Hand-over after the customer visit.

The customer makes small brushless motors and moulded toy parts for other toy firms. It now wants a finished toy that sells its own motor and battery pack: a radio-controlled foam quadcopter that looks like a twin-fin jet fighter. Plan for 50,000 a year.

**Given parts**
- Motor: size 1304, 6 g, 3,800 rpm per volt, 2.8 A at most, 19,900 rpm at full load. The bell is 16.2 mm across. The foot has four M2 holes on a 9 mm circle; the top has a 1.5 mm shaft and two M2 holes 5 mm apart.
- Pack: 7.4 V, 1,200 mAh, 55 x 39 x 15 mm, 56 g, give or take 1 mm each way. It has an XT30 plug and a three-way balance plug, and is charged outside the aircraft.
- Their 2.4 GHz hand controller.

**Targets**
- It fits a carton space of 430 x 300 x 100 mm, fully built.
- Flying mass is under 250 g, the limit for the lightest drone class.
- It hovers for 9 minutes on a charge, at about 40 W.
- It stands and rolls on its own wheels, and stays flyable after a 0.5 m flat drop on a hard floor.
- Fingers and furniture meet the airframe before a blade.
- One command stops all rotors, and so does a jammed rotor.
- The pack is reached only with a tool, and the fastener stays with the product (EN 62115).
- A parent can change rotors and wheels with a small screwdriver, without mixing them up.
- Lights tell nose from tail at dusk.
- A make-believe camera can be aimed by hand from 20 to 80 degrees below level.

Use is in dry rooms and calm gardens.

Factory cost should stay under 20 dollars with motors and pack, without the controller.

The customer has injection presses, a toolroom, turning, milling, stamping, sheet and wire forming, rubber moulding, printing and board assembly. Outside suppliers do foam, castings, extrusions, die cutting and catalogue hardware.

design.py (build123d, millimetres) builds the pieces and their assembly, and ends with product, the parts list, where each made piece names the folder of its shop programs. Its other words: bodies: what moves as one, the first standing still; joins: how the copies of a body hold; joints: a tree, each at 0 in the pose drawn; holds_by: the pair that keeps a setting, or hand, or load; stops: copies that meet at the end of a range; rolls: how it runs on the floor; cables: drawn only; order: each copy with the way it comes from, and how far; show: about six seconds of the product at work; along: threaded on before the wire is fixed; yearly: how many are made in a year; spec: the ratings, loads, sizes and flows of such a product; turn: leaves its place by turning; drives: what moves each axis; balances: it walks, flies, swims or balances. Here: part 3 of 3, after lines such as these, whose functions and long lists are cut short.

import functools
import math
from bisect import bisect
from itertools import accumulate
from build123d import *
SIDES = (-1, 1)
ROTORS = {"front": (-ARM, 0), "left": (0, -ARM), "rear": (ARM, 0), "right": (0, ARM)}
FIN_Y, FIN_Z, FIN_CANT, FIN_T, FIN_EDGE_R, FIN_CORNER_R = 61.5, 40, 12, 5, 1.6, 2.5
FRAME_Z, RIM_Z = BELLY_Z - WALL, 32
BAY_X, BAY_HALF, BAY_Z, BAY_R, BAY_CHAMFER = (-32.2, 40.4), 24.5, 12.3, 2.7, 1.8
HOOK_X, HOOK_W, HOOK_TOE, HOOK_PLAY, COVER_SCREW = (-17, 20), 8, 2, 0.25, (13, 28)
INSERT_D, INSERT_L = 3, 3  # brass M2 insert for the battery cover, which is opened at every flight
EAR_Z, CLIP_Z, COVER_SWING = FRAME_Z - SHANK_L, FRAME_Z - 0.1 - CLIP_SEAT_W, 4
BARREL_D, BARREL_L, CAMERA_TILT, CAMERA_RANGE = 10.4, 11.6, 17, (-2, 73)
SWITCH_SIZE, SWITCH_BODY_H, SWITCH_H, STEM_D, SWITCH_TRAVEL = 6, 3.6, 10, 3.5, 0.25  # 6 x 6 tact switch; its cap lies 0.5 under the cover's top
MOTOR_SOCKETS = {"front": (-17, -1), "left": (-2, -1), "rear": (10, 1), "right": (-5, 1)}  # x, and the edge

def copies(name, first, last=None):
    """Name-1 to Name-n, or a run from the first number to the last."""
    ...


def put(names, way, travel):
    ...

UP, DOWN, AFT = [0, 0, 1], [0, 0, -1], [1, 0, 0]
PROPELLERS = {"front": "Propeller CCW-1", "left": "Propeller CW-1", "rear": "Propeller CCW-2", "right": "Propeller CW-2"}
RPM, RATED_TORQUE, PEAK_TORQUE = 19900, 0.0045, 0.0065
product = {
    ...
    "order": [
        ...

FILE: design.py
        put("Insert-1", DOWN, 8),
        *[put([f"Motor stator-{k}", f"Motor bell-{k}"], UP, 20) for k in (1, 2, 3, 4)],
        put(copies("Motor screw", 8), DOWN, 10),
        {"group": "board", "steps": [
            {"put": ["Flight board-1"]}, put([*copies("Motor socket", 4), *copies("Light socket", 2)], UP, 10),
            put(["Switch body-1", "Switch stem-1"], UP, 10), put("Button cap-1", UP, 10)]},
        put("@board", UP, 25),
        put(copies("Screw", 4), UP, 10),
        *[put([f"Motor plug-{k}" for k, at in enumerate(MOTOR_SOCKETS.values(), 1) if at[1] == s], [0, s, 0], 8) for s in SIDES],
        {"group": "foam", "steps": [
            {"put": ["Body-1"]},
            put(["Barometer pad-1", *copies("Retainer", 4), *copies("Light strip", 2)], DOWN, 30),
            {"group": "chin", "steps": [{"put": ["Nose cover-1"]}, put("Camera pad-1", DOWN, 12)]},
            put("@chin", DOWN, 20),
            *[step for k in (1, 2) for step in (
                {"group": f"exhaust {k}", "steps": [{"put": [f"Exhaust-{k}"]}, put(f"Exhaust lamp-{k}", [-1, 0, 0], 30)]}, put(f"@exhaust {k}", AFT, 25))],
            put(copies("Lead tape", 2), DOWN, 10),
            *[put(f"Fin-{k}", [0, s * math.sin(math.radians(FIN_CANT)), math.cos(math.radians(FIN_CANT))], 15) for k, s in enumerate(SIDES, 1)]]},
        # the lights are plugged in on their service loops while the foam is held 80 mm up
        *[put(f"Light plug-{n}", [0, s, 0], 8) for n, s in enumerate(SIDES, 1)],
        put("@foam", UP, 45),
        put(["Screw-7", *copies("Screw", 10, 13)], DOWN, 15),
        put("Spine cover-1", UP, 15),
        put(copies("Screw", 8, 9), DOWN, 25),
        {"group": "pod", "steps": [
            {"put": ["Nose pod-1"]},
            {"group": "camera", "steps": [{"put": ["Camera head-1"]}, put("Lens-1", [-math.cos(math.radians(CAMERA_TILT)), 0, -math.sin(math.radians(CAMERA_TILT))], 8)]},
            put("@camera", UP, 25)]},
        put("@pod", DOWN, 20),
        put(copies("Screw", 5, 6), DOWN, 20),
        *[step for k in (1, 2, 3) for step in (
            {"group": f"gear {k}", "steps": [{"put": [f"Leg-{k}"]}, put(f"Wheel-{k}", DOWN, 15), put(f"Axle-{k}", [0, -1, 0], 10)]}, put(f"@gear {k}", DOWN, 14))],
        put(list(PROPELLERS.values()), UP, 25),
        put(copies("Motor screw", 9, 16), UP, 10),
        put(copies("Battery pad", 2), DOWN, 20),
        *[{"put": [name], "path": [[2, 0, 0], [0, 0, -20]]} for name in copies("Battery pad", 3, 4)],
        # the plugs hang on their leads: the pair is mated outside the bay, and all three are laid in with the pack
        put("Battery-1", DOWN, 20),
        put("Balance plug-1", DOWN, 20),
        {"group": "plugs", "steps": [{"put": ["Battery socket-1"]}, put("Battery plug-1", [0, 1, 0], 10)]},
        put("@plugs", DOWN, 20),
        {"group": "cover", "steps": [{"put": ["Battery cover-1"]}, put("Cover screw-1", DOWN, 15), put("Screw clip-1", [0, -1, 0], 6), put(copies("Bumper", 2), DOWN, 10)]},
        {"put": ["@cover"], "turn": {"at": [0, -BAY_HALF, FRAME_Z + INSERT_L / 2], "axis": [-1, 0, 0], "angle": COVER_SWING}, "path": [[0, HOOK_TOE + 0.15, 0], [0, 0, -20]]},
    ],
    "show": [
        {"move": {"power button": SWITCH_TRAVEL}, "seconds": 0.3},
        {"move": {"power button": 0}, "light": True, "seconds": 0.3},
        {"move": {"camera tilt": 60}, "seconds": 0.8},
        {"move": {f"{name} rotor": 720 for name in ROTORS}, "seconds": 1.4},
        {"move": {**{f"{name} rotor": 4320 for name in ROTORS}, "roll": 150, "camera tilt": 0}, "seconds": 3.2, "steady": True},
    ],
    "spec": {"size": [390, 270, 90], "grams": 185, "volts": 7.4, "watts": 40, "run_hours": 0.15, "rpm": RPM},
}
